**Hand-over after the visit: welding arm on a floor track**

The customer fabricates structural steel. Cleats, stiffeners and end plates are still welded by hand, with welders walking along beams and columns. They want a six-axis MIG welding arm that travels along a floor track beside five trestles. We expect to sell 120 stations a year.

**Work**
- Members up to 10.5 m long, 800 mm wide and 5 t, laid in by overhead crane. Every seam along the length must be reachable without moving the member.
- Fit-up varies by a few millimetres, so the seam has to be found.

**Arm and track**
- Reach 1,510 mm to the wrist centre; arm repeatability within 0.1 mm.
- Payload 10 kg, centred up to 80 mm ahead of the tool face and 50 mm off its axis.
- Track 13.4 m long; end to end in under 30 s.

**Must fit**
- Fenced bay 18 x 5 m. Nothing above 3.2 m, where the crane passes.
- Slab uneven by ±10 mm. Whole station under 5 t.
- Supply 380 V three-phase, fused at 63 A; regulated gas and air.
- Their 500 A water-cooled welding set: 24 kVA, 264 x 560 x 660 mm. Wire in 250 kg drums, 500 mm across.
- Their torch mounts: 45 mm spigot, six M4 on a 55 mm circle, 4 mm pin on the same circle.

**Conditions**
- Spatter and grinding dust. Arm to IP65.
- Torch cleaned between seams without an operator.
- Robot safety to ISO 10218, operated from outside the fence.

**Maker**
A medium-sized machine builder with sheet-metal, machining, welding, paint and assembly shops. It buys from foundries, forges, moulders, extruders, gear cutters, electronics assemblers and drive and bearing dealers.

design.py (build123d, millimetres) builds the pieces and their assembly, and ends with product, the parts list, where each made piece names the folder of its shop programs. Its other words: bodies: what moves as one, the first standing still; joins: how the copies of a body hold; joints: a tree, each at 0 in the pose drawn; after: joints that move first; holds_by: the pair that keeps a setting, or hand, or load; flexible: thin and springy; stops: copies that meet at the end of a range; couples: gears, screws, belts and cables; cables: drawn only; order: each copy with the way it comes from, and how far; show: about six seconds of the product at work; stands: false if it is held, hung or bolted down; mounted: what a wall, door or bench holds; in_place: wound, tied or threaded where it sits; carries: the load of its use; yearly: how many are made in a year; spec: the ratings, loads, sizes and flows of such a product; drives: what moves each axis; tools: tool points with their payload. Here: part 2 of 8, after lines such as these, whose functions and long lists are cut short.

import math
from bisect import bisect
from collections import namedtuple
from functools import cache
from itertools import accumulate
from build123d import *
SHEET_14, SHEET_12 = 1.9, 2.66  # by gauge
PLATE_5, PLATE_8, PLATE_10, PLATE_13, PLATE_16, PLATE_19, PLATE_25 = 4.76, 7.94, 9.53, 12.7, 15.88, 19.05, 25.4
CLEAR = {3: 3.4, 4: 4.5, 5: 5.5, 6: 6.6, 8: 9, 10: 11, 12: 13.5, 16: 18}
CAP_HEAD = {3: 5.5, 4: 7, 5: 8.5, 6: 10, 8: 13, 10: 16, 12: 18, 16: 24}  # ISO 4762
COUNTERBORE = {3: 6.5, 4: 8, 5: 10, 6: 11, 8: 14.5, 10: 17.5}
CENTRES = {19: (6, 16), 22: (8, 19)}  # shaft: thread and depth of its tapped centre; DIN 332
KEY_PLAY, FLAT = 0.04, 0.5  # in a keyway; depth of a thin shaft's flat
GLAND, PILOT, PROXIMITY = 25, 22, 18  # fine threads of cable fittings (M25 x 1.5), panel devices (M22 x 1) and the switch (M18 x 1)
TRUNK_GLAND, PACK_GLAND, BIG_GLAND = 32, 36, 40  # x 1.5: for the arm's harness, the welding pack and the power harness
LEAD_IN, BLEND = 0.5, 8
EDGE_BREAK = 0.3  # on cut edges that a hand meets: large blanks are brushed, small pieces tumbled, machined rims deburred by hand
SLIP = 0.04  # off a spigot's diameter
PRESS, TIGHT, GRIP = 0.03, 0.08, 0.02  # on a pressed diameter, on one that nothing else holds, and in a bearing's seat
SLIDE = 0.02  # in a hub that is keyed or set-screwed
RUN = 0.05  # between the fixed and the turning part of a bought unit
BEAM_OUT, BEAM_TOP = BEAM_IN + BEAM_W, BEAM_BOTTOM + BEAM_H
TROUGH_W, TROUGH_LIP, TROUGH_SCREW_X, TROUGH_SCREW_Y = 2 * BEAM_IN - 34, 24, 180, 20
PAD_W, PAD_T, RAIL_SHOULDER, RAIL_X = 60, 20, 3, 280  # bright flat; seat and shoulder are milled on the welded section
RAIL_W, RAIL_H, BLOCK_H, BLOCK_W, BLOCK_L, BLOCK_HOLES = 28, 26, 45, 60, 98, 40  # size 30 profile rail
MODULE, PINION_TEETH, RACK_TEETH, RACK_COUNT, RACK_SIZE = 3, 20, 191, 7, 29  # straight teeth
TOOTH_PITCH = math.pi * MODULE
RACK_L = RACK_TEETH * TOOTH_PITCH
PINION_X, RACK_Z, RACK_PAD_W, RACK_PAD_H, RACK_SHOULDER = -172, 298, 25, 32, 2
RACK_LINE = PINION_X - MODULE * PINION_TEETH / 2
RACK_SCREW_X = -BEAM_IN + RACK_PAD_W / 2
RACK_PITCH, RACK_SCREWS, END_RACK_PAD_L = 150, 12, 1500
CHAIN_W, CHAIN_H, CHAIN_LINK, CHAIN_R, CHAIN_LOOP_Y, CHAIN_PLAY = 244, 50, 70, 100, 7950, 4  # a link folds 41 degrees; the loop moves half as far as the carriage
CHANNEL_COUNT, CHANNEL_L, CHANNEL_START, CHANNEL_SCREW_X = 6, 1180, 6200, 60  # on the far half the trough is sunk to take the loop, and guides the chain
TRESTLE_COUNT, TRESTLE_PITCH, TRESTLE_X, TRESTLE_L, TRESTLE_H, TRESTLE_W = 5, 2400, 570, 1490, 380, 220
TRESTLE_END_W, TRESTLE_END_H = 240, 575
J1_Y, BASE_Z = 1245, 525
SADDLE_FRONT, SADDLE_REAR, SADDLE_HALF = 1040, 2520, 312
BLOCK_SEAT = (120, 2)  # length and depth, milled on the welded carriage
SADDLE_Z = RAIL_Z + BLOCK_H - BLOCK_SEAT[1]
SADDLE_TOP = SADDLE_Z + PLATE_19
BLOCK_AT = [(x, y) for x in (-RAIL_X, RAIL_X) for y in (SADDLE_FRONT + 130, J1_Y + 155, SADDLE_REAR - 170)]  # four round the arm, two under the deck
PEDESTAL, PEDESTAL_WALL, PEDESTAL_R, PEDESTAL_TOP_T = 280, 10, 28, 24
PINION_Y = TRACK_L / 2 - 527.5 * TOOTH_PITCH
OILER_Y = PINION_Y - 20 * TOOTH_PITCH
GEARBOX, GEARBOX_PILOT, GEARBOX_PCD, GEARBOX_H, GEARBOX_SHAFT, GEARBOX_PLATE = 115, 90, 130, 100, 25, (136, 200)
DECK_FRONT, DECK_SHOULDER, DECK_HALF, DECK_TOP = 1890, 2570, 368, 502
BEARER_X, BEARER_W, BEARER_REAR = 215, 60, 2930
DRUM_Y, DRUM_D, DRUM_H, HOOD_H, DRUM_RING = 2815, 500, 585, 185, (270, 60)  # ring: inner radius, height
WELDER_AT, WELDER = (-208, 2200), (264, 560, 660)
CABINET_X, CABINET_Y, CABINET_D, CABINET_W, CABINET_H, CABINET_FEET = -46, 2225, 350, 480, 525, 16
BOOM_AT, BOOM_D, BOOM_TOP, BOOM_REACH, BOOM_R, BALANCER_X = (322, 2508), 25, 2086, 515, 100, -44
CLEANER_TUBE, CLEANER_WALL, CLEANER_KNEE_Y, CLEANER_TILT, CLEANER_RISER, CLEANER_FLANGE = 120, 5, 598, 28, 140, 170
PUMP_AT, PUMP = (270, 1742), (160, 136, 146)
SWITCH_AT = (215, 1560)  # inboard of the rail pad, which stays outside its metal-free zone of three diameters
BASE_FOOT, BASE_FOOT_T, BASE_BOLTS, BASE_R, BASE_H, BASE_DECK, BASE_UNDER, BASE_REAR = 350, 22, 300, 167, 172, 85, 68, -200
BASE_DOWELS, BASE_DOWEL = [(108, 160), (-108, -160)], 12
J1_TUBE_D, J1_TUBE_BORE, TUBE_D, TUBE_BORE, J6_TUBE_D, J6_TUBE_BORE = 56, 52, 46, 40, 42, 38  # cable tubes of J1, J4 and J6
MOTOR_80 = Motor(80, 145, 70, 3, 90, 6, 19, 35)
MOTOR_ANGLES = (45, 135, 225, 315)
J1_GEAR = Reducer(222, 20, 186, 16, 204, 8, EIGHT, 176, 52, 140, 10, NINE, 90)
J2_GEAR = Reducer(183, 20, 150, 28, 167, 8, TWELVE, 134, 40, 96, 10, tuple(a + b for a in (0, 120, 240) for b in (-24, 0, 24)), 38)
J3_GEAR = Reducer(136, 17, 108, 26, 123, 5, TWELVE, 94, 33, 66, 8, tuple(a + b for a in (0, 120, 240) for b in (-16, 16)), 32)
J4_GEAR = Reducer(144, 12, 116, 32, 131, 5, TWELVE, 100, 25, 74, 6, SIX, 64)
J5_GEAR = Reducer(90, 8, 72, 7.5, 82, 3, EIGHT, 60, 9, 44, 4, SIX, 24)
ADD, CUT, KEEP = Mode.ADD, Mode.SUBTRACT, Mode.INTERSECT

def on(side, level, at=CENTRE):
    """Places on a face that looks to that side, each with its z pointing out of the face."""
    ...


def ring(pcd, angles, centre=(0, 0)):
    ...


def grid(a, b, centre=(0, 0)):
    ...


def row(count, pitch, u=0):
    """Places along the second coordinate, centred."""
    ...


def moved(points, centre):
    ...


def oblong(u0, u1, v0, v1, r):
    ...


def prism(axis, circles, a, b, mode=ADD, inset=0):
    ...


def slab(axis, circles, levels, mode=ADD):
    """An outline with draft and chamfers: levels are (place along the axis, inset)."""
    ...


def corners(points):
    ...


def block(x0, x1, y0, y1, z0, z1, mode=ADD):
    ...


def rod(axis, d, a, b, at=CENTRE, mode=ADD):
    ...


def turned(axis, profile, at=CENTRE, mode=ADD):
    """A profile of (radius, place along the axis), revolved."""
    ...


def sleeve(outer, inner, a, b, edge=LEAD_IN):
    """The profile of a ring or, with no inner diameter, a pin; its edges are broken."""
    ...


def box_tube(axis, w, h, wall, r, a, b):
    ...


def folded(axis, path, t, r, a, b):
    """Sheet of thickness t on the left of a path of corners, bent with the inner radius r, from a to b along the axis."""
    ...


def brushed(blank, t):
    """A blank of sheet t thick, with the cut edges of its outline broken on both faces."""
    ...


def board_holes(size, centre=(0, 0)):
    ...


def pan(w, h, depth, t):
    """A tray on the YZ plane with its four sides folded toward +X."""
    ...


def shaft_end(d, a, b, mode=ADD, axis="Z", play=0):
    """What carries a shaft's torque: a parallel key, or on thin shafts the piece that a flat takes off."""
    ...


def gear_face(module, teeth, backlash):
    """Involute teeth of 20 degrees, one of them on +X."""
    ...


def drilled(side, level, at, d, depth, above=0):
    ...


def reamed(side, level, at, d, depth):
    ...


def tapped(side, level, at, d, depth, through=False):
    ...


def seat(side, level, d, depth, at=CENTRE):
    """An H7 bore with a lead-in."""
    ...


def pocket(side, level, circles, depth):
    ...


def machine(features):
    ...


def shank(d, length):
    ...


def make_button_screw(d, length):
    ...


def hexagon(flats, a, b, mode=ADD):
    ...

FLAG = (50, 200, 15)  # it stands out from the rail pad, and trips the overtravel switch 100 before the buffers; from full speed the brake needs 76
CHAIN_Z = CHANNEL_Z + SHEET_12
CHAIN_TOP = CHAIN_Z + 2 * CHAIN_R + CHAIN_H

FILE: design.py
@cache
def make_rack():
    """Its pitch line lies on X = 0, with a tooth at each whole pitch."""
    with BuildPart() as rack:
        lean, tip, root, end = math.tan(math.radians(20)), MODULE, -1.25 * MODULE, RACK_L / 2 - 0.1
        teeth = [(x, y + s * (TOOTH_PITCH / 4 - 0.04 - x * lean)) for _, y in row(RACK_TEETH, TOOTH_PITCH) for x, s in ((root, -1), (tip, -1), (tip, 1), (root, 1))]
        prism("Z", corners([(tip - RACK_SIZE, -end), (root, -end), *teeth, (root, end), (tip - RACK_SIZE, end)]), 0, RACK_SIZE)
        holes = row(RACK_SCREWS, RACK_PITCH, RACK_SCREW_X - RACK_LINE)
        rod("Z", 10, 0, RACK_SIZE, holes, CUT)
        rod("Z", 15, RACK_SIZE - 9, RACK_SIZE, holes, CUT)
    return rack.part


CHAIN_START, CHAIN_END, CHAIN_LUG_Y = CHANNEL_START + 200, SADDLE_REAR - 210, CHANNEL_START + TROUGH_SCREW_Y
CHAIN_LUGS = [(s * CHANNEL_SCREW_X, CHAIN_LUG_Y) for s in (-1, 1)]
CHAIN_BRACKET_END = CHAIN_END + 110
CHAIN_SCREWS = [(u, CHAIN_BRACKET_END - 15) for u in (-90, 90)]


@cache
def make_energy_chain():
    """Closed links, sold with their cables and hoses laid in; they are drawn as one strand that lies still"""
    with BuildPart() as chain:
        r, middle, half, side = CHAIN_R + CHAIN_H / 2, (CHAIN_TOP + CHAIN_Z) / 2, CHAIN_W / 2, 20
        bend = CHAIN_LOOP_Y - r
        for a, b, sunk in ((-half, side - half, 0), (half - side, half, 0), (side - half, half - side, 4)):  # side links, and the lids between them
            low, top = CHAIN_Z + sunk, CHAIN_TOP - sunk
            prism("X", [(CHAIN_START, low, 0), (bend, middle, r - sunk), (CHAIN_END, top, 0), (CHAIN_END, CHAIN_TOP - CHAIN_H, 0), (bend, middle, CHAIN_H - r), (CHAIN_START, CHAIN_Z + CHAIN_H, 0)], a, b)
        pins = range(CHAIN_BRACKET_END + 10, int(bend), CHAIN_LINK)
        with Locations(*[(0, y, CHAIN_TOP) for y in pins]):
            Box(CHAIN_W + 2, 10, 20, mode=CUT)
        for s in (-1, 1):
            rod("X", 22, s * (half - 2), s * half, [(y, CHAIN_TOP - CHAIN_H / 2) for y in pins], CUT)
        block(-CHANNEL_SCREW_X - 15, CHANNEL_SCREW_X + 15, CHAIN_LUG_Y - 15, CHAIN_START + 20, CHAIN_Z, CHAIN_Z + 4)
        rod("Z", CLEAR[6], CHAIN_Z, CHAIN_Z + 4, CHAIN_LUGS, CUT)
    return chain.part


@cache
def make_chain_bracket():
    """The chain's moving end, where its lines come up."""
    with BuildPart() as bracket:
        block(-CHAIN_W / 2, CHAIN_W / 2, CHAIN_END, CHAIN_BRACKET_END, CHAIN_TOP + RUN, SADDLE_Z)
        rod("Z", 6, CHAIN_TOP, SADDLE_Z, CHAIN_SCREWS, CUT)
    return bracket.part


# ---------------------------------------------------------------- trestles, along X
TRESTLE_ANCHORS = grid(690, 160, (TRESTLE_L / 2, 0))  # both flanges have these holes, so that the slab can be drilled from above
RETURN_BAR, RETURN_BAR_AT = (40, 20, 180), (260, 130)  # welded to the web's far side, with a bare face and a screw for each lug
RETURN_WAYS, LUG_T, LUG_WASHER = row(4, 44), 5, (10.5, 23, 2.5)  # DIN 6796
RETURN_BAR_FEATURES = [tapped("+Y", RETURN_BAR[1] / 2, RETURN_WAYS, 10, RETURN_BAR[1], True)]


@cache
def trestle_flange_blank():
    """The top of the upper one is left bare, so that the welding current passes from the work into every trestle."""
    with BuildPart() as flange:
        block(0, TRESTLE_L, -TRESTLE_W / 2, TRESTLE_W / 2, 0, PLATE_19)
        rod("Z", CLEAR[16], 0, PLATE_19, TRESTLE_ANCHORS, CUT)
    return flange.part


@cache
def make_trestle_flange():
    return brushed(trestle_flange_blank(), PLATE_19)


@cache
def make_trestle_web():
    with BuildPart() as web:
        block(0, TRESTLE_L, -PLATE_19 / 2, PLATE_19 / 2, PLATE_19, TRESTLE_H - PLATE_19)
    return web.part


@cache
def make_return_bar():
    with BuildPart() as bar:
        Box(*RETURN_BAR)
        machine(RETURN_BAR_FEATURES)
    return bar.part


@cache
def make_return_lug():
    with BuildPart() as lug:
        prism("Z", oblong(-26, 14, -14, 14, 6), 0, LUG_T)
        rod("X", 22, -55, -22, [(0, 11.5)])
        rod("Z", 10.5, 0, LUG_T, mode=CUT)
    return lug.part


@cache
def make_work_clamp():
    """It brings the welding current back from the work, and grips a flange whose top edge lies along X"""
    with BuildPart() as clamp:
        prism("X", oblong(-30, 16, -PLATE_19 - 14, 10, 5), -14, 14)
        block(-15, 15, -31, 0, -PLATE_19, 0, CUT)
        rod("Z", 10, -PLATE_19 - 34, -PLATE_19 - 10, [(0, -18)])  # its screw
        rod("X", 6, -24, 24, [(-18, -PLATE_19 - 29)])
    return clamp.part


@cache
def trestle_end_blank():
    with BuildPart() as plate:
        r = TRESTLE_END_W / 2
        prism("X", [(-r, 0, 0), (r, 0, 0), (0, TRESTLE_END_H - r, r)], 0, PLATE_19)
    return plate.part


@cache
def make_trestle_end():
    return brushed(trestle_end_blank(), PLATE_19)


# ---------------------------------------------------------------- carriage: plates keep the station's x and y
BLOCK_SCREWS = [p for at in BLOCK_AT for p in grid(BLOCK_HOLES, BLOCK_HOLES, at)]
PINION_AT, OILER_AT = (PINION_X, PINION_Y), (PINION_X, OILER_Y)
GEARBOX_PLATE_SCREWS = grid(GEARBOX_PLATE[0] - 36, GEARBOX_PLATE[1] - 30)
PUMP_SCREWS = [(PUMP_AT[0] - 40, PUMP_AT[1] + s * (PUMP[1] / 2 + 12)) for s in (-1, 1)]
CABLE_WAY, CABLE_WAY_D = (85, CHAIN_END + 45), 70
SADDLE_EARTH = (CABLE_WAY[0], SADDLE_REAR - 28)  # on a bare spot
OIL_X = 170
OIL_WAYS = [(math.copysign(OIL_X, x), y) for x, y in BLOCK_AT]  # for the blocks' oil lines; they also hold the saddle while it is milled
OIL_WAY_HOLES = [drilled("+Z", PLATE_19, OIL_WAYS, CLEAR[6], PLATE_19)]


def block_seat(x, y):
    """On the right the blocks bear against the seat's shoulder; on the left they find their own place."""
    inner, outer = (RAIL_X - BLOCK_W / 2, SADDLE_HALF + 10) if x > 0 else (-SADDLE_HALF - 10, BLOCK_W / 2 + 1 - RAIL_X)
    return pocket("-Z", 0, oblong(inner, outer, y - BLOCK_SEAT[0] / 2, y + BLOCK_SEAT[0] / 2, 9), BLOCK_SEAT[1])


SADDLE_FEATURES = [
    *[block_seat(*p) for p in BLOCK_AT],
    drilled("+Z", PLATE_19, BLOCK_SCREWS, CLEAR[8], PLATE_19),
    drilled("+Z", PLATE_19, CHAIN_SCREWS, CLEAR[6], PLATE_19),
    tapped("+Z", PLATE_19, moved(GEARBOX_PLATE_SCREWS, PINION_AT), 10, PLATE_19, True),
    tapped("+Z", PLATE_19, [*PUMP_SCREWS, SADDLE_EARTH], 8, PLATE_19, True),
    tapped("+Z", PLATE_19, [OILER_AT], 12, PLATE_19, True),
    tapped("+Z", PLATE_19, [SWITCH_AT], PROXIMITY, PLATE_19, True),
]


@cache
def saddle_blank():
    with BuildPart() as saddle:
        prism("Z", oblong(-SADDLE_HALF, SADDLE_HALF, SADDLE_FRONT, SADDLE_REAR, 6), 0, PLATE_19)
        prism("Z", oblong(PINION_X - 58, PINION_X + 58, PINION_Y - 58, PINION_Y + 58, 10), 0, PLATE_19, CUT)
        block(-CLEANER_TUBE / 2, CLEANER_TUBE / 2, SADDLE_FRONT, J1_Y - PEDESTAL / 2, 0, PLATE_19, CUT)  # takes the cleaner's arm
        rod("Z", CABLE_WAY_D, 0, PLATE_19, [CABLE_WAY, (0, J1_Y)], CUT)
    return saddle.part


@cache
def make_saddle():
    with BuildPart() as saddle:
        add(brushed(saddle_blank(), PLATE_19))
        machine(SADDLE_FEATURES + OIL_WAY_HOLES)
    return saddle.part


PEDESTAL_H = BASE_Z - PEDESTAL_TOP_T - SADDLE_TOP
PEDESTAL_ISLAND, PEDESTAL_DRAINS = 280, ring(240, MOTOR_ANGLES)  # the arm's seat is milled round the island; its holes hold the plate, and later drain the base
PEDESTAL_TOP_HALF = BASE_FOOT / 2 + 3
PEDESTAL_TOP_OUTLINE = oblong(-PEDESTAL_TOP_HALF, PEDESTAL_TOP_HALF, -PEDESTAL_TOP_HALF, PEDESTAL_TOP_HALF, 25)
PEDESTAL_DRAIN_HOLES = [drilled("+Z", PLATE_25, PEDESTAL_DRAINS, CLEAR[6], PLATE_25)]
PEDESTAL_TOP_FEATURES = [tapped("+Z", PEDESTAL_TOP_T, grid(BASE_BOLTS, BASE_BOLTS), 16, PEDESTAL_TOP_T, True), reamed("+Z", PEDESTAL_TOP_T, BASE_DOWELS, BASE_DOWEL, PEDESTAL_TOP_T)]


@cache
def make_pedestal():
    with BuildPart() as tube:
        box_tube("Z", PEDESTAL, PEDESTAL, PEDESTAL_WALL, PEDESTAL_R, 0, PEDESTAL_H)
    return tube.part


@cache
def pedestal_top_blank():
    with BuildPart() as plate:
        prism("Z", PEDESTAL_TOP_OUTLINE, 0, PLATE_25)
    return plate.part


@cache
def make_pedestal_top():
    with BuildPart() as plate:
        prism("Z", PEDESTAL_TOP_OUTLINE, 0, PEDESTAL_TOP_T)
        chamfer(plate.edges().filter_by(Plane.XY), EDGE_BREAK)
        rod("Z", PEDESTAL_ISLAND, 0, PLATE_25)
        machine(PEDESTAL_TOP_FEATURES + PEDESTAL_DRAIN_HOLES)
    return plate.part


DECK_Z = DECK_TOP - PLATE_8
BEARER_H, BEARER_WALL, BEARER_L = 100, 4, BEARER_REAR - DECK_FRONT
DECK_RAIL, DECK_RAIL_WALL, DECK_RAIL_L = 40, 3, DECK_SHOULDER - DECK_FRONT
WELDER_LUGS = grid(184, WELDER[1] + 28)
CABINET_FOOT_X, CABINET_FOOT_W, CABINET_FOOT_HOLES = (0, 250), 40, [(0, s * (CABINET_W / 2 + 16)) for s in (-1, 1)]
BOOM_FOOT, BOOM_FOOT_HOLES = 78, grid(54, 54)
DECK_SCREWS = moved(WELDER_LUGS, WELDER_AT) + [p for x in CABINET_FOOT_X for p in moved(CABINET_FOOT_HOLES, (x, CABINET_Y))]
WELDER_WAY, WELDER_WAY_D = (-140, WELDER_AT[1] + WELDER[1] / 2 + 58), 50
DECK_FEATURES = [tapped("+Z", PLATE_8, at, d, PLATE_8, True) for at, d in ((DECK_SCREWS, 8), (moved(BOOM_FOOT_HOLES, BOOM_AT), 6))]


@cache
def make_bearer():
    with BuildPart() as bearer:
        box_tube("Y", BEARER_W, BEARER_H, BEARER_WALL, 2 * BEARER_WALL, 0, BEARER_L)
    return bearer.part


@cache
def make_deck_rail():
    with BuildPart() as rail:
        box_tube("Y", DECK_RAIL, DECK_RAIL, DECK_RAIL_WALL, 2 * DECK_RAIL_WALL, 0, DECK_RAIL_L)
    return rail.part


@cache
def deck_blank():
    with BuildPart() as deck:
        x = DECK_HALF - 8
        prism("Z", [(-x, DECK_FRONT + 8, 8), (x, DECK_FRONT + 8, 8), (x, DECK_SHOULDER, 8), (0, DRUM_Y, DRUM_RING[0] + 14), (-x, DECK_SHOULDER, 8)], 0, PLATE_8)
        rod("Z", CABLE_WAY_D + 20, 0, PLATE_8, [CABLE_WAY], CUT)
        rod("Z", WELDER_WAY_D, 0, PLATE_8, [WELDER_WAY], CUT)
        rod("Z", 16, 0, PLATE_8, [p for p in BLOCK_SCREWS + CHAIN_SCREWS + [SADDLE_EARTH] if p[1] > DECK_FRONT], CUT)  # for the driver
        machine(DECK_FEATURES)
    return deck.part


def make_deck():
    return brushed(deck_blank(), PLATE_8)


@cache
def make_deck_grommet():
    with BuildPart() as grommet:
        r, low = WELDER_WAY_D / 2, -PLATE_8 - 3
        turned("Z", [(r - 2, low), (r - 0.5, low), (r + 0.3, low + 2), (r + 0.3, 0), (r + 4, 0), (r + 4, 2), (r - 2, 2), (r - 3, 1), (r - 3, low + 1)])
    return grommet.part


RING_GAP = 1  # degrees, at the welded seam


@cache
def make_drum_ring():
    with BuildPart() as part:
        with BuildSketch(Plane.XZ) as strip:
            with Locations((DRUM_RING[0], 0)):
                Rectangle(SHEET_12, DRUM_RING[1], align=Align.MIN)
            chamfer(strip.vertices(), EDGE_BREAK)
        revolve(axis=Axis.Z, revolution_arc=360 - RING_GAP)
    return part.part


# The cleaner's arm: two tubes mitred at the knee, each with its origin there.
CLEANER_ARM_L = J1_Y - PEDESTAL / 2 - CLEANER_KNEE_Y
CLEANER_MITRE = (90 - CLEANER_TILT) / 2
CLEANER_SCREWS = grid(CLEANER_FLANGE - 24, CLEANER_FLANGE - 24)
CLEANER_FLANGE_FEATURES = [tapped("+Z", PLATE_13, CLEANER_SCREWS, 8, PLATE_13, True)]


@cache
def make_mitred_tube(length):
    with BuildPart() as tube:
        box_tube("Y", CLEANER_TUBE, CLEANER_TUBE, CLEANER_WALL, 2 * CLEANER_WALL, -CLEANER_TUBE, length)
        split(bisect_by=Plane((0, 0, 0), x_dir=(1, 0, 0), z_dir=(0, math.cos(math.radians(CLEANER_MITRE)), -math.sin(math.radians(CLEANER_MITRE)))))
    return tube.part


def make_cleaner_arm():
    return make_mitred_tube(CLEANER_ARM_L)


def make_cleaner_riser():
    return make_mitred_tube(CLEANER_RISER)


@cache
def make_cleaner_flange():
    with BuildPart() as plate:
        half = CLEANER_FLANGE / 2
        prism("Z", oblong(-half, half, -half, half, 10), 0, PLATE_13)
        machine(CLEANER_FLANGE_FEATURES)
    return plate.part


GEARBOX_PLATE_OUTLINE = oblong(-GEARBOX_PLATE[0] / 2, GEARBOX_PLATE[0] / 2, -GEARBOX_PLATE[1] / 2, GEARBOX_PLATE[1] / 2, 8)
GEARBOX_PLATE_FEATURES = [
    seat("+Z", PLATE_13, GEARBOX_PILOT, PLATE_13),
    drilled("+Z", PLATE_13, ring(GEARBOX_PCD, MOTOR_ANGLES), CLEAR[8], PLATE_13),
    drilled("+Z", PLATE_13, GEARBOX_PLATE_SCREWS, 12, PLATE_13),  # wide, to set the mesh
]


@cache
def make_gearbox_plate():
    with BuildPart() as plate:
        prism("Z", GEARBOX_PLATE_OUTLINE, 0, PLATE_13)
        machine(GEARBOX_PLATE_FEATURES)
    return plate.part


GEARBOX_Z = SADDLE_TOP + PLATE_13
PINION_W, PINION_WASHER = 28, (10.5, 30, 2.5)  # ISO 7093
PINION_LOW = RACK_Z + 1 - GEARBOX_Z


@cache
def make_gearbox():
    with BuildPart() as case:
        half, m = GEARBOX / 2, MOTOR_80
        for a, b in ((0, 14), (GEARBOX_H - 14, GEARBOX_H)):
            prism("Z", oblong(-half, half, -half, half, 12), a, b)
        rod("Z", GEARBOX - 3, 0, GEARBOX_H)
        turned("Z", [(0, -72), (28, -72), (34, -14), (GEARBOX_PILOT / 2 - 1, -12), ((GEARBOX_PILOT - SLIP) / 2, -11), ((GEARBOX_PILOT - SLIP) / 2, 0), (0, 0)])
        rod("Z", 8, 0, 14, ring(GEARBOX_PCD, MOTOR_ANGLES), CUT)
        rod("Z", m.screw, GEARBOX_H - 13, GEARBOX_H, ring(m.pcd, MOTOR_ANGLES), CUT)
        rod("Z", m.pilot, GEARBOX_H - 5, GEARBOX_H, mode=CUT)
        rod("Z", 36 + 2 * RUN, -72, GEARBOX_H, mode=CUT)
        rod("Z", 90 + 2 * RUN, 20 - RUN, 50 + RUN, mode=CUT)
    return case.part


@cache
def make_gearbox_output():
    with BuildPart() as shaft:
        turned("Z", sleeve(GEARBOX_SHAFT, 0, PINION_LOW + 0.3, 0))
        rod("Z", 36, PINION_LOW + PINION_W, 20)
        rod("Z", 90, 20, 50)  # planet carrier
        shaft_end(GEARBOX_SHAFT, PINION_LOW + 1, PINION_LOW + PINION_W)
        rod("Z", 10, PINION_LOW, PINION_LOW + 22, mode=CUT)  # tapped centre, DIN 332
    return shaft.part


@cache
def make_gearbox_input():
    """Drawn on the motor's flange, like the motor's own shaft."""
    with BuildPart() as sun:
        m = MOTOR_80
        turned("Z", sleeve(36, 0, 8, GEARBOX_H - 50 - 2 * RUN))
        rod("Z", m.shaft + SLIDE, 8, m.shaft_l, mode=CUT)
        shaft_end(m.shaft, 8, m.shaft_l, CUT, play=KEY_PLAY)
    return sun.part


@cache
def make_pinion():
    with BuildPart() as pinion:
        extrude(gear_face(MODULE, PINION_TEETH, 0.08), amount=PINION_W, dir=(0, 0, 1))
        rod("Z", GEARBOX_SHAFT + SLIDE, 0, PINION_W, mode=CUT)
        shaft_end(GEARBOX_SHAFT, 0, PINION_W, CUT, play=KEY_PLAY)
    return pinion.part


@cache
def make_oiler_axle():
    with BuildPart() as axle:
        low = RACK_Z + 3 - SADDLE_Z
        turned("Z", [(0, low - 2), (10, low - 2), (10, low - RUN), (6, low - RUN), (6, low + 24 + RUN), (10, low + 24 + RUN), (10, 0), (6, 0), (6, 17), (5, 18), (0, 18)])
        hexagon(19, -14, 0)
    return axle.part


@cache
def make_oiler_wheel():
    with BuildPart() as wheel:
        extrude(gear_face(MODULE, PINION_TEETH, 0.08), amount=24, dir=(0, 0, 1))
        rod("Z", 12 + 2 * RUN, 0, 24, mode=CUT)
    return wheel.part


@cache
def make_overtravel_switch():
    """Screwed in until it is 3 above the flags, and locked; it senses to 5, and the beam lies over three times as far below it."""
    with BuildPart() as switch:
        turned("Z", [*shank(PROXIMITY, SADDLE_TOP - BEAM_TOP - FLAG[2] - 3)[:3], (PROXIMITY / 2, 10), (6, 10), (6, 22), (0, 22)])
    return switch.part


BRACKET_SCREWS = [(u, 60) for u in (25, 65)]
SHELF_Z, TOWER_AT = 188, (45, 38)


@cache
def make_pump():
    with BuildPart() as pump:
        w, l, h = PUMP
        block(-w / 2, 10, -l / 2 - 22, l / 2 + 22, 0, 5)
        block(-w / 2, 10, -l / 2, l / 2, 0, 20)
        slab("Z", oblong(-w / 2, w / 2, -l / 2, l / 2, 8), [(18, 0), (h - 5, 0), (h, 5)])
        rod("Z", 30, h, h + 10, [(-45, -25)])  # filler cap
        rod("Z", CLEAR[8], 0, 5, moved(PUMP_SCREWS, (-PUMP_AT[0], -PUMP_AT[1])), CUT)
        rod("Y", 6, -l / 2, 12 - l / 2, BRACKET_SCREWS, CUT)
    return pump.part


@cache
def make_tower_bracket():
    with BuildPart() as bracket:
        y = -PUMP[1] / 2
        folded("X", [(y, 36), (y, SHELF_Z), (88, SHELF_Z)], SHEET_12, 3, 2, 88)
        rod("Y", CLEAR[6], y - 5, y + 1, BRACKET_SCREWS, CUT)
        rod("Z", PILOT + 0.4, SHELF_Z - 1, SHELF_Z + 5, [TOWER_AT], CUT)
    return bracket.part


@cache
def make_fitting(d, head, bore=0):
    """A panel fitting: its thread points to -Z, and `head` is its profile above the panel."""
    with BuildPart() as fitting:
        turned("Z", [*shank(d, 26), *head, (0, head[-1][1])])
        if bore:
            rod("Z", bore, -26, head[-1][1], mode=CUT)
    return fitting.part


@cache
def make_lock_nut(d):
    with BuildPart() as nut:
        hexagon(d + 5, 0, 5)
        rod("Z", d, 0, 5, mode=CUT)
    return nut.part


GLAND_HEAD = ((16, 0), (16, 7), (13, 7), (13, 11), (15, 11), (15, 24), (11, 30))
SOCKET_HEAD = ((19, 0), (19, 4), (14, 4), (14, 14), (17, 14), (17, 34), (12, 38), (10, 52))
LAMP_HEAD = ((15, 0), (15, 6), (12, 7), (10, 14), (5, 16))
BUTTON_COLLAR = ((15, 0), (15, 12), (12, 12), (12, 9))
KEY_HEAD = ((15, 0), (15, 6), (10, 7), (10, 16))
STOP_HEAD = ((30, 0), (30, 2), (14, 2), (14, 18), (20, 20), (20, 29), (14, 34))
TOWER_HEAD = ((24, 0), (24, 14), (13, 28), (13, 50), (16, 54), (16, 88), (14, 90), (14, 160), (10, 164))


def widened(head, d):
    """The head of a fitting with a larger thread than M25."""
    return tuple((r + (d - GLAND) / 2, z) for r, z in head)


@cache
def make_main_switch():
    """The isolator's handle, which takes a padlock and frees the door only at OFF."""
    with BuildPart() as switch:
        turned("Z", [*shank(PILOT, 26), (0, 0)])
        slab("Z", oblong(-32, 32, -32, 32, 5), [(0, 0), (6, 0), (8, 2)])
        rod("Z", 42, 8, 14)
        prism("Z", oblong(-6, 6, -24, 24, 4), 8, 30)
    return switch.part


@cache
def make_door_lock():
    with BuildPart() as lock:
        turned("Z", [*shank(PILOT, DOOR_D), (0, 0)])
        slab("Z", oblong(-15, 15, -42, 26, 6), [(0, 0), (3, 0), (4, 1)])
        rod("Z", 12 + 2 * RUN, -DOOR_D, 4, mode=CUT)
        rod("Z", 15 + 2 * RUN, -10 - RUN, -6 + RUN, mode=CUT)
    return lock.part


@cache
def make_lock_spindle():
    with BuildPart() as spindle:
        prism("Z", oblong(-9, 9, -38, 14, 6), 4 + RUN, 12)  # handle
        rod("Z", 12, CAM_Z + PLATE_5, 5)
        rod("Z", 15, -10, -6)
        block(-4, 4, -4, 4, CAM_Z, CAM_Z + PLATE_5)
        rod("Z", 5, CAM_Z, CAM_Z + 11, mode=CUT)
    return spindle.part


@cache
def make_lock_cam():
    """It turns in behind the shell's return and draws the door shut by its ramp; the tail balances it"""
    with BuildPart() as cam:
        prism("Z", [(0, 0, 14), (10 - CAM_REACH, 0, 10)], 0, PLATE_5)
        prism("Z", [(0, 0, 14), CAM_TAIL], 0, PLATE_5)
        block(-4.1, 4.1, -4.1, 4.1, 0, PLATE_5, CUT)
        run, rise = CAM_RAMP
        prism("Y", corners([(-CAM_REACH - run, PLATE_5 - 2 * rise), (run - CAM_REACH, PLATE_5), (-CAM_REACH - run, PLATE_5)]), -15, 15, CUT)
    return cam.part


# ---------------------------------------------------------------- control cabinet: origin under the middle of its back, door toward +X
DOOR_D, RETURN, CAM_BITE, HINGE_OUT = 20, 24, 14, 6
CAM_Z = -DOOR_D - SHEET_14 - PLATE_5  # from the door's face
DOOR_EARTH = (150, -150)
HOLDER_H = 14  # to the middle of a cable holder's ring
FAN, FAN_AT, OUTLET_AT, FILTER_FOOT = 120, (175, 125), (72, 448), 3  # air comes in low and leaves high, each through a filter
FAN_SCREWS = grid(105, 105)
SILL_H, SEAL_W, SEAL_SQUEEZE = 18, 10, 3  # sills and returns make a frame all round for the door's seal
RELEASE_AT = {"socket": (160, 230), "button": (205, 230), "selector": (250, 230)}  # brake release, in the side wall toward +Y
Entry = namedtuple("Entry", "u v d")  # a line's place in the floor's entry plate
ENTRIES = {"mains": Entry(18, 6, 20), "earth": Entry(-18, 16, 8), "safety": Entry(-2, 24, 8), "air": Entry(22, -12, 9), "gas": Entry(-18, 2, 9),
           "welder": Entry(2, -22, 16), "welder earth": Entry(-16, -15, 8), "saddle earth": Entry(-4, -2, 8), "arc enable": Entry(-5, 11, 5)}
ENTRY_AT, ENTRY_D, ENTRY_H, ENTRY_SCREWS = (CABLE_WAY[0] - CABINET_X, CABLE_WAY[1] - CABINET_Y), 104, 17, ring(88, MOTOR_ANGLES)
DOOR_DEVICES = {"lamp": (-190, 215), "switch": (-190, 152), "stop": (-190, 78), "lock": (-85, 25)}  # from the door's middle
DOOR_H = CABINET_H - 4  # the roof's lip keeps it on its hinges
CAM_REACH, CAM_RAMP, CAM_TAIL = CABINET_W / 2 - RETURN + CAM_BITE + DOOR_DEVICES["lock"][0], (9, 2.5), (55, 0, 32)
ISOLATOR, ISOLATOR_AT, ISOLATOR_SCREWS = (70, 90, 88), (297, DOOR_H / 2 + DOOR_DEVICES["switch"][1]), [(0, -30), (0, 30)]  # on the side wall, behind its handle
HANDLE_AT, HANDLE_SCREWS = (190, 405), [(-36, 0), (36, 0)]
CABINET_GLANDS, POWER_GLAND = [(290, 95), (190, 95), (190, 140), (290, 140), (240, 140)], (240, 82)
PANEL_X, PANEL_W, PANEL_LOW, PANEL_TOP = 12, 424, 22, 503  # it passes the door's frame; the panel and all that it carries
PANEL_STUDS = [(y, z) for y in (-200, 200) for z in (35, 265, 490)]
Module = namedtuple("Module", "w h d")
DRIVE, CONTROLLER, SUPPLY, CONTACTOR, BREAKER = Module(54, 170, 165), Module(70, 150, 130), Module(62, 126, 114), Module(45, 80, 90), Module(54, 84, 75)
WELD_CONTACTOR, RELAY = Module(55, 74, 100), Module(23, 100, 114)
MODULES = {DRIVE: [((k - 3) * 60, 370) for k in range(7)], CONTROLLER: [(-175, 150)], SUPPLY: [(-98, 150)], CONTACTOR: [(125, 205), (180, 205)], BREAKER: [(170, 92)],
           WELD_CONTACTOR: [(30, 75)], RELAY: [(-48, 150)]}
BRAKE_BOARD, BRAKE_BOARD_AT = (100, 104), (20, 184)
SUPPLY_PLUG, CONTROL_PLUG, RELEASE_PLUG, BRAKE_PLUG = (-40, 22), (10, 32), (10, 44), (10, -32)  # on the brake board


def module_lugs(m, centre=(0, 0)):
    return [(centre[0], centre[1] + s * (m.h / 2 + 7)) for s in (-1, 1)]


MODULE_SCREWS = [p for m, places in MODULES.items() for at in places for p in module_lugs(m, at)]
EARTH_BAR, EARTH_BAR_AT, EARTH_WAYS, EARTH_BAR_SCREWS = (12, 116, 10), (100, 85), row(6, 14), row(2, 102)
PANEL_FEATURES = [tapped("+X", PLATE_5, at, d, PLATE_5, True) for at, d in ((MODULE_SCREWS, 4), (board_holes(BRAKE_BOARD, BRAKE_BOARD_AT), 3), (moved(EARTH_BAR_SCREWS, EARTH_BAR_AT), 5))]


@cache
def make_cabinet_shell():
    with BuildPart() as shell:
        d, w = CABINET_D, CABINET_W / 2
        folded("Z", [(d, w - RETURN), (d, w), (0, w), (0, -w), (d, -w), (d, RETURN - w)], SHEET_14, 2, SHEET_14, CABINET_H - SHEET_14)
        rod("Y", CLEAR[5], -w - 1, w + 1, moved(HANDLE_SCREWS, HANDLE_AT), CUT)
        for hole, at in ((GLAND + 0.4, CABINET_GLANDS), (BIG_GLAND + 0.4, [POWER_GLAND]), (CLEAR[5], moved(ISOLATOR_SCREWS, ISOLATOR_AT))):
            rod("Y", hole, -w - 1, 0, at, CUT)
        for hole, at in ((CLEAR[4], moved(FAN_SCREWS, FAN_AT)), (5.4, moved(FAN_SCREWS, OUTLET_AT)), (PILOT + 0.4, RELEASE_AT.values())):
            rod("Y", hole, 0, w + 1, at, CUT)
        for x, middle in (FAN_AT, OUTLET_AT):
            for z in range(middle - 45, middle + 46, 10):
                prism("Y", [(x - 43, z, 3), (x + 43, z, 3)], 0, w + 1, CUT)
    return shell.part


@cache
def cabinet_roof_blank():
    with BuildPart() as roof:
        prism("Z", oblong(0, CABINET_D + DOOR_D, -CABINET_W / 2, CABINET_W / 2, 2 + SHEET_14), 0, SHEET_14)
    return roof.part


def make_cabinet_roof():
    return brushed(cabinet_roof_blank(), SHEET_14)


@cache
def make_cabinet_floor():
    with BuildPart() as floor:
        prism("Z", oblong(0, CABINET_D, -CABINET_W / 2, CABINET_W / 2, 2 + SHEET_14), 0, SHEET_14)
        rod("Z", CABLE_WAY_D, 0, SHEET_14, [ENTRY_AT], CUT)
        rod("Z", CLEAR[5], 0, SHEET_14, moved(ENTRY_SCREWS, ENTRY_AT), CUT)
    return floor.part


CABINET_FOOT_L = CABINET_W + 60
CABINET_FOOT_FEATURES = [drilled("+Z", CABINET_FEET / 2, CABINET_FOOT_HOLES, CLEAR[8], CABINET_FEET)]


@cache
def make_cabinet_foot():
    with BuildPart() as foot:
        Box(CABINET_FOOT_W, CABINET_FOOT_L, CABINET_FEET)
        machine(CABINET_FOOT_FEATURES)
    return foot.part


@cache
def make_cabinet_door():
    with BuildPart() as door:
        pan(CABINET_W, DOOR_H, DOOR_D, SHEET_14)
        rod("X", PILOT + 0.4, -1, 5, [(-y, z) for y, z in DOOR_DEVICES.values()], CUT)
        rod("X", 5, -1, 5, [(-DOOR_EARTH[0], DOOR_EARTH[1])], CUT)
    return door.part


@cache
def make_cabinet_sill():
    with BuildPart() as sill:
        block(-SHEET_14, 0, RETURN - CABINET_W / 2, CABINET_W / 2 - RETURN, 0, SILL_H)
    return sill.part


@cache
def make_door_seal():
    """Stuck to the frame; the shut door squeezes it by SEAL_SQUEEZE. A hollow section, drawn solid and as high as it is free"""
    with BuildPart() as seal:
        rim = oblong(4 - CABINET_W / 2, CABINET_W / 2 - 4, 4 - DOOR_H / 2, DOOR_H / 2 - 4, SEAL_W + 4)
        foot, crest = -DOOR_D - SEAL_SQUEEZE / 2, SEAL_SQUEEZE / 2 - SHEET_14
        prism("X", rim, foot, crest)
        prism("X", rim, foot, crest, CUT, inset=SEAL_W)
    return seal.part


@cache
def make_entry_plate():
    """Its inserts seal and grip each line, and its spigot covers the floor's cut edge."""
    with BuildPart() as plate:
        turned("Z", sleeve(ENTRY_D, 0, 0, ENTRY_H))
        turned("Z", sleeve(CABLE_WAY_D - 0.6, 0, -5, 1))
        for u, v, d in ENTRIES.values():
            rod("Z", d, -5, ENTRY_H, [(u, v)], CUT)
        rod("Z", 5, 0, 12, ENTRY_SCREWS, CUT)
    return plate.part


@cache
def make_filter():
    """Its mat lies behind the louvres, and isn't drawn"""
    with BuildPart() as hood:
        half = FAN / 2 + 2
        slab("Z", oblong(-half, half, -half, half, 6), [(0, 0), (12, 0), (14, 2)])
        block(-47, 47, -49, 49, 0, 11, CUT)
        for _, v in row(9, 11):
            block(-45, 45, v - 3, v + 3, 0, 14, CUT)
        rod("Z", CLEAR[4], 0, 14, FAN_SCREWS, CUT)
        rod("Z", 9, FILTER_FOOT, 14, FAN_SCREWS, CUT)
    return hood.part


@cache
def make_clinch_nut():
    with BuildPart() as nut:
        turned("Z", [(2, -0.9), (2.7, -0.9), (2.7, 0), (3.95, 0), (3.95, 2), (2, 2)])
    return nut.part

@cache
def make_panel_stud():
    with BuildPart() as stud:
        collar = PANEL_X - SHEET_14
        turned("Z", [(0, -collar), (8, -collar), (8, 0), (4, 0), (4, 16.4), (3.4, 17), (0, 17)])
    return stud.part


@cache
def make_cabinet_panel():
    with BuildPart() as panel:
        prism("X", oblong(-PANEL_W / 2, PANEL_W / 2, PANEL_LOW, PANEL_TOP, 5), 0, PLATE_5)
        rod("X", 10, 0, PLATE_5, PANEL_STUDS, CUT)
        machine(PANEL_FEATURES)
    return panel.part


@cache
def make_earth_bar():
    with BuildPart() as bar:
        w, l, h = EARTH_BAR
        block(-w / 2, w / 2, -l / 2, l / 2, 0, h)
        rod("Z", 9, h, h + 4, EARTH_WAYS)  # a terminal screw for each lead
        rod("Z", CLEAR[5], 0, h, EARTH_BAR_SCREWS, CUT)
    return bar.part


@cache
def make_module(m):
    """A drive, controller, supply, contactor, relay or breaker, on its back; all are drawn with two lugs, also those sold for a DIN rail"""
    with BuildPart() as module:
        slab("Z", oblong(-m.w / 2, m.w / 2, -m.h / 2, m.h / 2, 2), [(0, 0), (m.d - 9, 0), (m.d - 8, 1)])
        block(-10, 10, -m.h / 2 - 14, m.h / 2 + 14, 0, 3)
        for v in (-m.h / 4, m.h / 4):  # terminal plugs
            block(4 - m.w / 2, m.w / 2 - 4, v - m.h / 8, v + m.h / 8, 0, m.d)
        rod("Z", CLEAR[4], 0, 3, module_lugs(m), CUT)
    return module.part


@cache
def make_isolator():
    """It stands on the side wall; its shaft looks along X, to the handle in the door."""
    with BuildPart() as isolator:
        w, h, d = ISOLATOR
        slab("Z", oblong(-w / 2, w / 2, -h / 2, h / 2, 3), [(0, 0), (d - 2, 0), (d, 2)])
        rod("X", 8, 0, CABINET_D + DOOR_D - 26 - ISOLATOR_AT[0] - RUN, [(0, CABINET_W / 2 - SHEET_14 + DOOR_DEVICES["switch"][0])])
        rod("Z", 5, 0, 10, ISOLATOR_SCREWS, CUT)
    return isolator.part


@cache
def make_handle():
    with BuildPart() as handle:
        slab("Z", oblong(-50, 50, -34, 34, 8), [(0, 0), (7, 0), (9, 2)])
        prism("Z", oblong(-44, 44, -28, 28, 8), 9, 16)
        prism("Z", oblong(-35, 35, -19, 19, 4), 9, 16, CUT)
        rod("Z", 5, 0, 8, HANDLE_SCREWS, CUT)
    return handle.part


@cache
def make_hinge_pin():
    with BuildPart() as leaf:
        block(-18, 0, -HINGE_OUT, 3 - HINGE_OUT, -30, 0)
        rod("Z", 10, -30, 0)
        rod("Z", 5, 0, 24)
    return leaf.part


@cache
def make_hinge_socket():
    with BuildPart() as leaf:
        block(0, 16, -HINGE_OUT, 3 - HINGE_OUT, RUN, 30)
        rod("Z", 10, RUN, 30)
        rod("Z", 5 + 2 * RUN, 0, 25, mode=CUT)
    return leaf.part


@cache
def make_cable_holder():
    """Stuck on in pairs, each side of the hinge, so that the loop between them takes the bending"""
    with BuildPart() as holder:
        prism("Z", oblong(-14, 14, -14, 14, 3), 0, 3)
        rod("X", 2 * HOLDER_H - 4, -4, 4, [(0, HOLDER_H)])
        rod("X", 2 * HOLDER_H - 8, -4, 4, [(0, HOLDER_H)], CUT)
    return holder.part


@cache
def make_fan():
    with BuildPart() as fan:
        prism("Z", oblong(-FAN / 2, FAN / 2, -FAN / 2, FAN / 2, 6), 0, 25)
        rod("Z", FAN - 5, 0, 25, mode=CUT)
        rod("Z", 42, 2, 25)
        for k in range(-4, 5):  # its finger guard
            block(-FAN / 2 + 1, FAN / 2 - 1, 11 * k - 1.5, 11 * k + 1.5, 22, 25)
        rod("Z", 4, 0, 10, FAN_SCREWS, CUT)
    return fan.part


@cache
def make_post(d, flats, length):
    """A hexagon spacer with a stud."""
    with BuildPart() as post:
        hexagon(flats, 0, length)
        turned("Z", [*shank(d, 1.5 * d), (0, 0)])
        rod("Z", d, length - 2 * d, length, mode=CUT)
    return post.part


# ---------------------------------------------------------------- welder, drum, boom and cleaner
def welder_side(front):
    """The outline seen along X; the front looks to -Y and leans back above the louvres."""
    _, l, h = WELDER
    return [(front + 10 - l / 2, 10, 10), (l / 2 - 10, 10, 10), (l / 2 - 10, h - 14, 10), (front + 76 - l / 2, h - 14, 14), (front + 10 - l / 2, h - 190, 10)]


COOLER_H = 205
WELDER_EARTH = (50, 70)  # the stud on its back
WELDER_PANEL = corners([(y - WELDER[1] / 2, WELDER[2] - z) for y, z in ((2, 170), (20, 170), (66, 50), (48, 50))])


@cache
def make_welder():
    with BuildPart() as case:
        w, l, h = WELDER
        prism("X", welder_side(0), 4 - w / 2, w / 2 - 4)
        block(-w, w, -l, l, h - 40, h + 1, CUT)
        add(make_welder_frame(), mode=CUT)
        for z in range(325, 440, 20):  # louvres
            block(-88, 88, -l, 8 - l / 2, z, z + 9, CUT)
        rod("Y", 30, -l / 2 - 12, 0, [(u, 270) for u in (-58, 0, 58)])  # welding sockets
        rod("Y", 12, l / 2 - 2, l / 2 + 12, [WELDER_EARTH])
        block(-72, 72, -l, 30 - l / 2, 30, COOLER_H + 10, CUT)  # niche for the coolant tank
        for s in (-1, 1):
            block(s * (w / 2 - 6), s * w, 60, 230, 40, COOLER_H - 30, CUT)  # cooler's grilles
            block(-w / 2 + 24, w / 2 - 24, s * (l / 2 - 12), s * (l / 2 + 26), 0, 4)
        rod("Z", CLEAR[8], 0, 4, WELDER_LUGS, CUT)
        prism("X", WELDER_PANEL, -84, 84, CUT)
    return case.part


@cache
def make_welder_frame():
    """The moulded lid, corner posts, waist band and front rails."""
    with BuildPart() as frame:
        w, l, h = WELDER
        slab("X", welder_side(-3), [(-w / 2, 3), (6 - w / 2, 0), (w / 2 - 6, 0), (w / 2, 3)])
        prism("X", [(48 - l / 2, COOLER_H + 12, 0), (l, COOLER_H + 12, 0), (l, h - 40, 0), (104 - l / 2, h - 40, 0), (48 - l / 2, h - 200, 0)], -w, w, CUT)
        block(-w, w, 48 - l / 2, l, -1, COOLER_H - 12, CUT)
        block(-w, w, -l, 50 - l / 2, 310, 445, CUT)
        block(40 - w / 2, w / 2 - 40, -l, l, 4.01, h - 40, CUT)
        block(20 - w / 2, w / 2 - 20, -l, l, -1, 4.01, CUT)
        for z in (8, COOLER_H + 12):  # under and over the tank's niche
            block(30 - w / 2, w / 2 - 30, -l / 2 - 2, 8 - l / 2, z, z + 20)
        for s in (-1, 1):
            block(s * (w / 2 - 30), s * (w / 2 - 10), 20 - l / 2, 40 - l / 2, 300, 460)
            with Locations(Location((0, s * 190 + 30, h + 10), (0, 90, 0))):  # lifting eyes
                Torus(15, 4.5)
    return frame.part


@cache
def make_welder_panel():
    with BuildPart() as panel:
        _, l, h = WELDER
        prism("X", WELDER_PANEL, -84, 84)
        face = Plane((0, 25 - l / 2, h - 110), x_dir=(1, 0, 0), z_dir=(0, -120, 46))
        with Locations(*[face * Pos(u, 32) for u in (-38, 38)]):  # displays
            Box(62, 30, 4, mode=CUT)
        with Locations(*[face * Pos(u, -8) for u in (-50, 50)]):  # knobs
            Cylinder(11, 28)
        with Locations(*[face * Pos(u, -42) for u in range(-60, 61, 24)]):  # keys
            Box(16, 12, 4)
    return panel.part


@cache
def make_coolant_tank():
    with BuildPart() as tank:
        y = 30 - WELDER[1] / 2
        slab("Y", oblong(-42, 42, 62, COOLER_H + 4, 14), [(y, 0), (y - 34, 0), (y - 42, 8)])
        rod("Z", 26, 40, 64, [(0, y - 18)])
    return tank.part


@cache
def make_drum():
    with BuildPart() as drum:
        r, h = DRUM_D / 2, DRUM_H
        turned("Z", [(0, 0), (r, 0), (r, 18), (r - 4, 22), *(p for z in (75, h - 125) for p in ((r - 4, z - 6), (r - 1, z), (r - 4, z + 6))), (r - 4, h - 24), (r, h - 20), (r, h), (r - 8, h), (r - 8, h - 110), (150, h - 110), (150, 10), (0, 10)])
        for s in (-1, 1):  # lifting straps
            block(s * (r - 6), s * (r + 3), -28, 28, h - 105, h - 35)
    return drum.part


@cache
def make_hood():
    with BuildPart() as hood:
        r = DRUM_D / 2
        turned("Z", [(r - 8, 0), (r + 0.1, 0), (r + 0.1, -16), (r + 3, -16), (r + 3, 6), (18, HOOD_H), (18, HOOD_H + 25), (13, HOOD_H + 28), (13, HOOD_H + 70), (0, HOOD_H + 70), (0, HOOD_H - 3), (16, HOOD_H - 3), (r - 8, 9)])
    return hood.part


BOOM_FOOT_FEATURES = [drilled("+Z", PLATE_10, BOOM_FOOT_HOLES, CLEAR[6], PLATE_10)]
BOOM_WALL, BOOM_H = 4, BOOM_TOP - DECK_TOP - PLATE_10


@cache
def make_boom():
    with BuildPart() as boom:
        with BuildLine() as way:
            FilletPolyline((0, 0, 0), (0, 0, BOOM_H), (-BOOM_REACH, 0, BOOM_H), radius=BOOM_R)
        with BuildSketch():
            Circle(BOOM_D / 2)
            Circle(BOOM_D / 2 - BOOM_WALL, mode=CUT)
        sweep(path=way.line)
    return boom.part


@cache
def make_boom_foot():
    with BuildPart() as foot:
        prism("Z", oblong(-BOOM_FOOT / 2, BOOM_FOOT / 2, -BOOM_FOOT / 2, BOOM_FOOT / 2, 8), 0, PLATE_10)
        machine(BOOM_FOOT_FEATURES)
    return foot.part


@cache
def make_boom_plug():
    with BuildPart() as plug:
        r = BOOM_D / 2 - BOOM_WALL + PRESS
        ribs = [p for z in (-12, -8, -4) for p in ((r - 1.5, z), (r, z + 2), (r, z + 3), (r - 1.5, z + 3))]
        turned("Z", [(0, -12), *ribs, (r - 1.5, 0), (BOOM_D / 2, 0), (BOOM_D / 2, 2), (BOOM_D / 2 - 3, 4), (0, 4)])
    return plug.part


BALANCER_EYE = 172  # below the boom


@cache
def make_balancer():
    with BuildPart() as balancer:
        slab("Y", [(0, -70, 52), (0, -132, 22)], [(-24, 8), (-16, 0), (16, 0), (24, 8)])
        rod("Y", 66, -29, 29, [(0, -70)])
        rod("Y", 14, -18, 18, ring(102, (-30, 30, 150, 210), (0, -70)))  # screw lugs of the case's halves
        prism("X", [(0, 0, 19), (0, -36, 19)], -22, 22)  # clip round the boom
        rod("X", BOOM_D, -22, 22, mode=CUT)
        rod("Y", 40, -4, 4, [(0, -BALANCER_EYE)])
        rod("Y", 26, -4, 4, [(0, -BALANCER_EYE)], CUT)
    return balancer.part


# The cleaner stands on its flange; +Y looks toward the arm.
@cache
def make_cleaner_stand():
    with BuildPart() as stand:
        half = CLEANER_FLANGE / 2
        prism("Z", oblong(-half, half, -half, half, 10), 0, 8)
        slab("Z", [(-52, -46, 8), (0, -4, 60), (52, -46, 8), (52, 34, 8), (-52, 34, 8)], [(8, 0), (352, 0), (366, 6)])
        rod("Z", CLEAR[8], 0, 8, CLEANER_SCREWS, CUT)
        add([p * make_button_screw(6, 4) for p in on("-X", -60, [(0, 44), (0, 334)]) + on("+X", 60, [(0, 334)]) + on("+Z", 366, [(-42, 0), (-42, 26)])])  # the cover's screws
        rod("X", 12, -76, -58, [(0, 82)])  # air elbow
        rod("Y", 9, 0, 36, [(-69, 82)])
    return stand.part


@cache
def make_cleaner_head():
    """Nozzle clamp, air motor with reamer, and wire cutter."""
    with BuildPart() as head:
        block(-58, 58, 42, 120, 285, 335)
        prism("Z", corners([(-40, 50), (-8, 50), (-22, 78), (-8, 106), (-40, 106)]), 335, 372)
        block(14, 52, 56, 100, 335, 372)
        rod("Z", 14, 335, 384, [(0, 78)])
        rod("Z", 48, 150, 285, [(0, 78)])
        slab("X", oblong(112, 196, 165, 318, 8), [(-62, 3), (-59, 0), (-4, 0)])
        block(-45, 45, 42, 128, 16, 112)  # valve block
        block(-20, 20, 42, 56, 100, 290)
    return head.part


@cache
def make_cleaner_sprayer():
    with BuildPart() as sprayer:
        prism("X", oblong(-34, 56, 50, 290, 10), 60, 138)
        block(66, 136.5, -40, 62, 62, 222, CUT)
        prism("X", [(8, 80, 10), (8, 190, 10)], 130, 140, CUT)  # shows the level
        prism("Z", oblong(86, 138, 44, 190, 8), 200, 312)
    return sprayer.part


@cache
def make_cleaner_bottle():
    with BuildPart() as bottle:
        turned("Z", [(0, 62), (31, 62), (34, 66), (34, 196), (15, 212), (15, 222), (0, 222)], [(102, 8)])
    return bottle.part


# ---------------------------------------------------------------- motors, reducers and belts (bought)
def motor_body(m, a, b, size):
    """A length of a motor's square body, with its corners relieved for the flange screws."""
    prism("Z", oblong(-size / 2, size / 2, -size / 2, size / 2, size / 5), a, b)
    rod("Z", CAP_HEAD[m.screw] + 3, a, b, ring(m.pcd, MOTOR_ANGLES), CUT)


def motor_plugs(m):
    """Where the power and the encoder lead plug in, on the motor's +X side."""
    return (0.6 * m.frame, 0, -0.64 * m.length), (0.46 * m.frame, 0, -0.88 * m.length)


@cache
def make_stator(m):
    with BuildPart() as stator:
        flange, end = m.frame / 10 + 1, -0.52 * m.length
        motor_body(m, end, -flange, 0.94 * m.frame)
        for s in (-1, 1):  # cooling grooves
            for u in (-0.16 * m.frame, 0, 0.16 * m.frame):
                block(u - m.frame / 40, u + m.frame / 40, s * 0.45 * m.frame, s * m.frame, end + 4, -flange - 4, CUT)
        prism("Z", oblong(-m.frame / 2, m.frame / 2, -m.frame / 2, m.frame / 2, m.frame / 6), -flange, 0)
        turned("Z", sleeve(m.pilot - SLIP, 0, -1, m.pilot_h))
        rod("Z", CLEAR[m.screw], -flange, 0, ring(m.pcd, MOTOR_ANGLES), CUT)
        rod("Z", m.shaft + 2 * RUN, end, m.pilot_h, mode=CUT)
        rod("Z", 0.5 * m.frame + 1, end + 6 - RUN, -flange - 2 + RUN, mode=CUT)
    return stator.part


@cache
def make_rotor(m):
    with BuildPart() as rotor:
        turned("Z", sleeve(m.shaft, 0, -0.86 * m.length, m.shaft_l))
        rod("Z", 0.5 * m.frame, -0.52 * m.length + 6, -m.frame / 10 - 3)  # magnets
        rod("Z", 0.56 * m.frame, -0.66 * m.length, -0.62 * m.length)  # brake disc
        shaft_end(m.shaft, m.shaft_l - (10 if m.shaft < 10 else 17), m.shaft_l)
        if m.shaft in CENTRES:
            d, depth = CENTRES[m.shaft]
            rod("Z", d, m.shaft_l - depth, m.shaft_l, mode=CUT)
    return rotor.part


@cache
def make_brake(m):
    with BuildPart() as brake:
        a, b = -0.76 * m.length, -0.52 * m.length
        motor_body(m, a, b, 0.94 * m.frame)
        x, _, z = motor_plugs(m)[0]
        rod("X", 0.22 * m.frame, 0.4 * m.frame, x, [(0, z)])
        rod("Z", 0.06 * m.frame, a - 0.025 * m.frame, a, ring(0.8 * m.frame, MOTOR_ANGLES))  # heads of the tie bolts
        rod("Z", m.shaft + 1, a, b, mode=CUT)
        rod("Z", 0.56 * m.frame + 1, -0.66 * m.length - 0.3, -0.62 * m.length + 0.3, mode=CUT)
    return brake.part


@cache
def make_encoder(m):
    with BuildPart() as encoder:
        r, a, b = 0.33 * m.frame, -m.length, -0.76 * m.length
        turned("Z", [(0, a + 1), (0.6 * r, a + 1), (0.62 * r, a), (0.85 * r, a), (r, a + 0.15 * r), (r, b), (0, b)])
        x, _, z = motor_plugs(m)[1]
        rod("X", 0.18 * m.frame, 0.25 * m.frame, x, [(0, z)])
        rod("Z", m.shaft + 1, -0.87 * m.length, b, mode=CUT)
    return encoder.part


def race(g, play):
    """The output's outline inside the case, with the ridge of the main bearing."""
    r, mid = g.output / 2 + play, (g.thick - g.back) / 2
    return [(r, 1 - g.back), (r, mid - 3 - play), (r + 2, mid - 3 - play), (r + 2, mid + 3 + play), (r, mid + 3 + play)]


def o_ring_of(g):
    """Bore, cord and place of the O-ring on a reducer's body."""
    return g.body - 4, 2.5, -g.back / 2


def input_collar(g, play=0, mode=ADD):
    """The bearing that keeps a reducer's input in its output."""
    turned("Z", sleeve(g.bore + 4 + 2 * play, g.bore - 2, -3 - play, 3 + play, 0.1), mode=mode)


@cache
def make_reducer_case(g):
    with BuildPart() as case:
        r, out = (g.body - SLIP) / 2, g.output / 2 + RUN
        nose = [(g.body / 2 - 1, g.thick), (g.body / 2 - 1, g.thick + 6), (out, g.thick + 6)] if g.face > g.thick + 12 else [(out, g.thick)]
        turned("Z", [(out, -g.back), (r - LEAD_IN, -g.back), (r, LEAD_IN - g.back), (r, 0), (g.flange / 2, 0), (g.flange / 2, g.thick - 1), (g.flange / 2 - 1, g.thick), *nose, *race(g, RUN)[:0:-1]])
        if g is not J5_GEAR:
            bore, cord, z = o_ring_of(g)
            turned("Z", [(bore / 2, z - 1.7), (r + 1, z - 1.7), (r + 1, z + 1.7), (bore / 2, z + 1.7)], mode=CUT)
        rod("Z", CLEAR[g.screw], 0, g.thick, ring(g.pcd, g.angles), CUT)
    return case.part


@cache
def make_reducer_output(g):
    with BuildPart() as output:
        r, hole = (g.output - SLIP) / 2, g.bore / 2 + RUN
        if g is J5_GEAR:  # its output looks inward, and is screwed to the wrist from behind
            turned("Z", [(hole, -g.face - 2), (r - LEAD_IN, -g.face - 2), (r, LEAD_IN - g.face - 2), *race(g, -SLIP / 2)[1:], (r, g.thick), (hole, g.thick)])
            rod("Z", CLEAR[g.out_screw], -g.face - 2, g.thick, ring(g.out_pcd, g.out_angles), CUT)
            rod("Z", COUNTERBORE[g.out_screw], g.thick - 7, g.thick, ring(g.out_pcd, g.out_angles), CUT)
        else:
            end = {J1_GEAR: J1_TUBE_D / 2 + 4, J4_GEAR: TUBE_D / 2}.get(g, 0)
            turned("Z", [(hole, 1 - g.back), *race(g, -SLIP / 2), (r, g.face - LEAD_IN), (r - LEAD_IN, g.face), (end, g.face), (end, g.face - 12), (hole, g.face - 12)])
            rod("Z", g.out_screw, g.face - 2.2 * g.out_screw, g.face, ring(g.out_pcd, g.out_angles), CUT)
        if g in (J2_GEAR, J3_GEAR):
            rod("Z", g.out_screw, g.face - 11, g.face, ring(g.out_pcd, (60, 180, 300)), CUT)  # for a dowel
        if g in (J1_GEAR, J5_GEAR):
            input_collar(g, RUN, CUT)
    return output.part
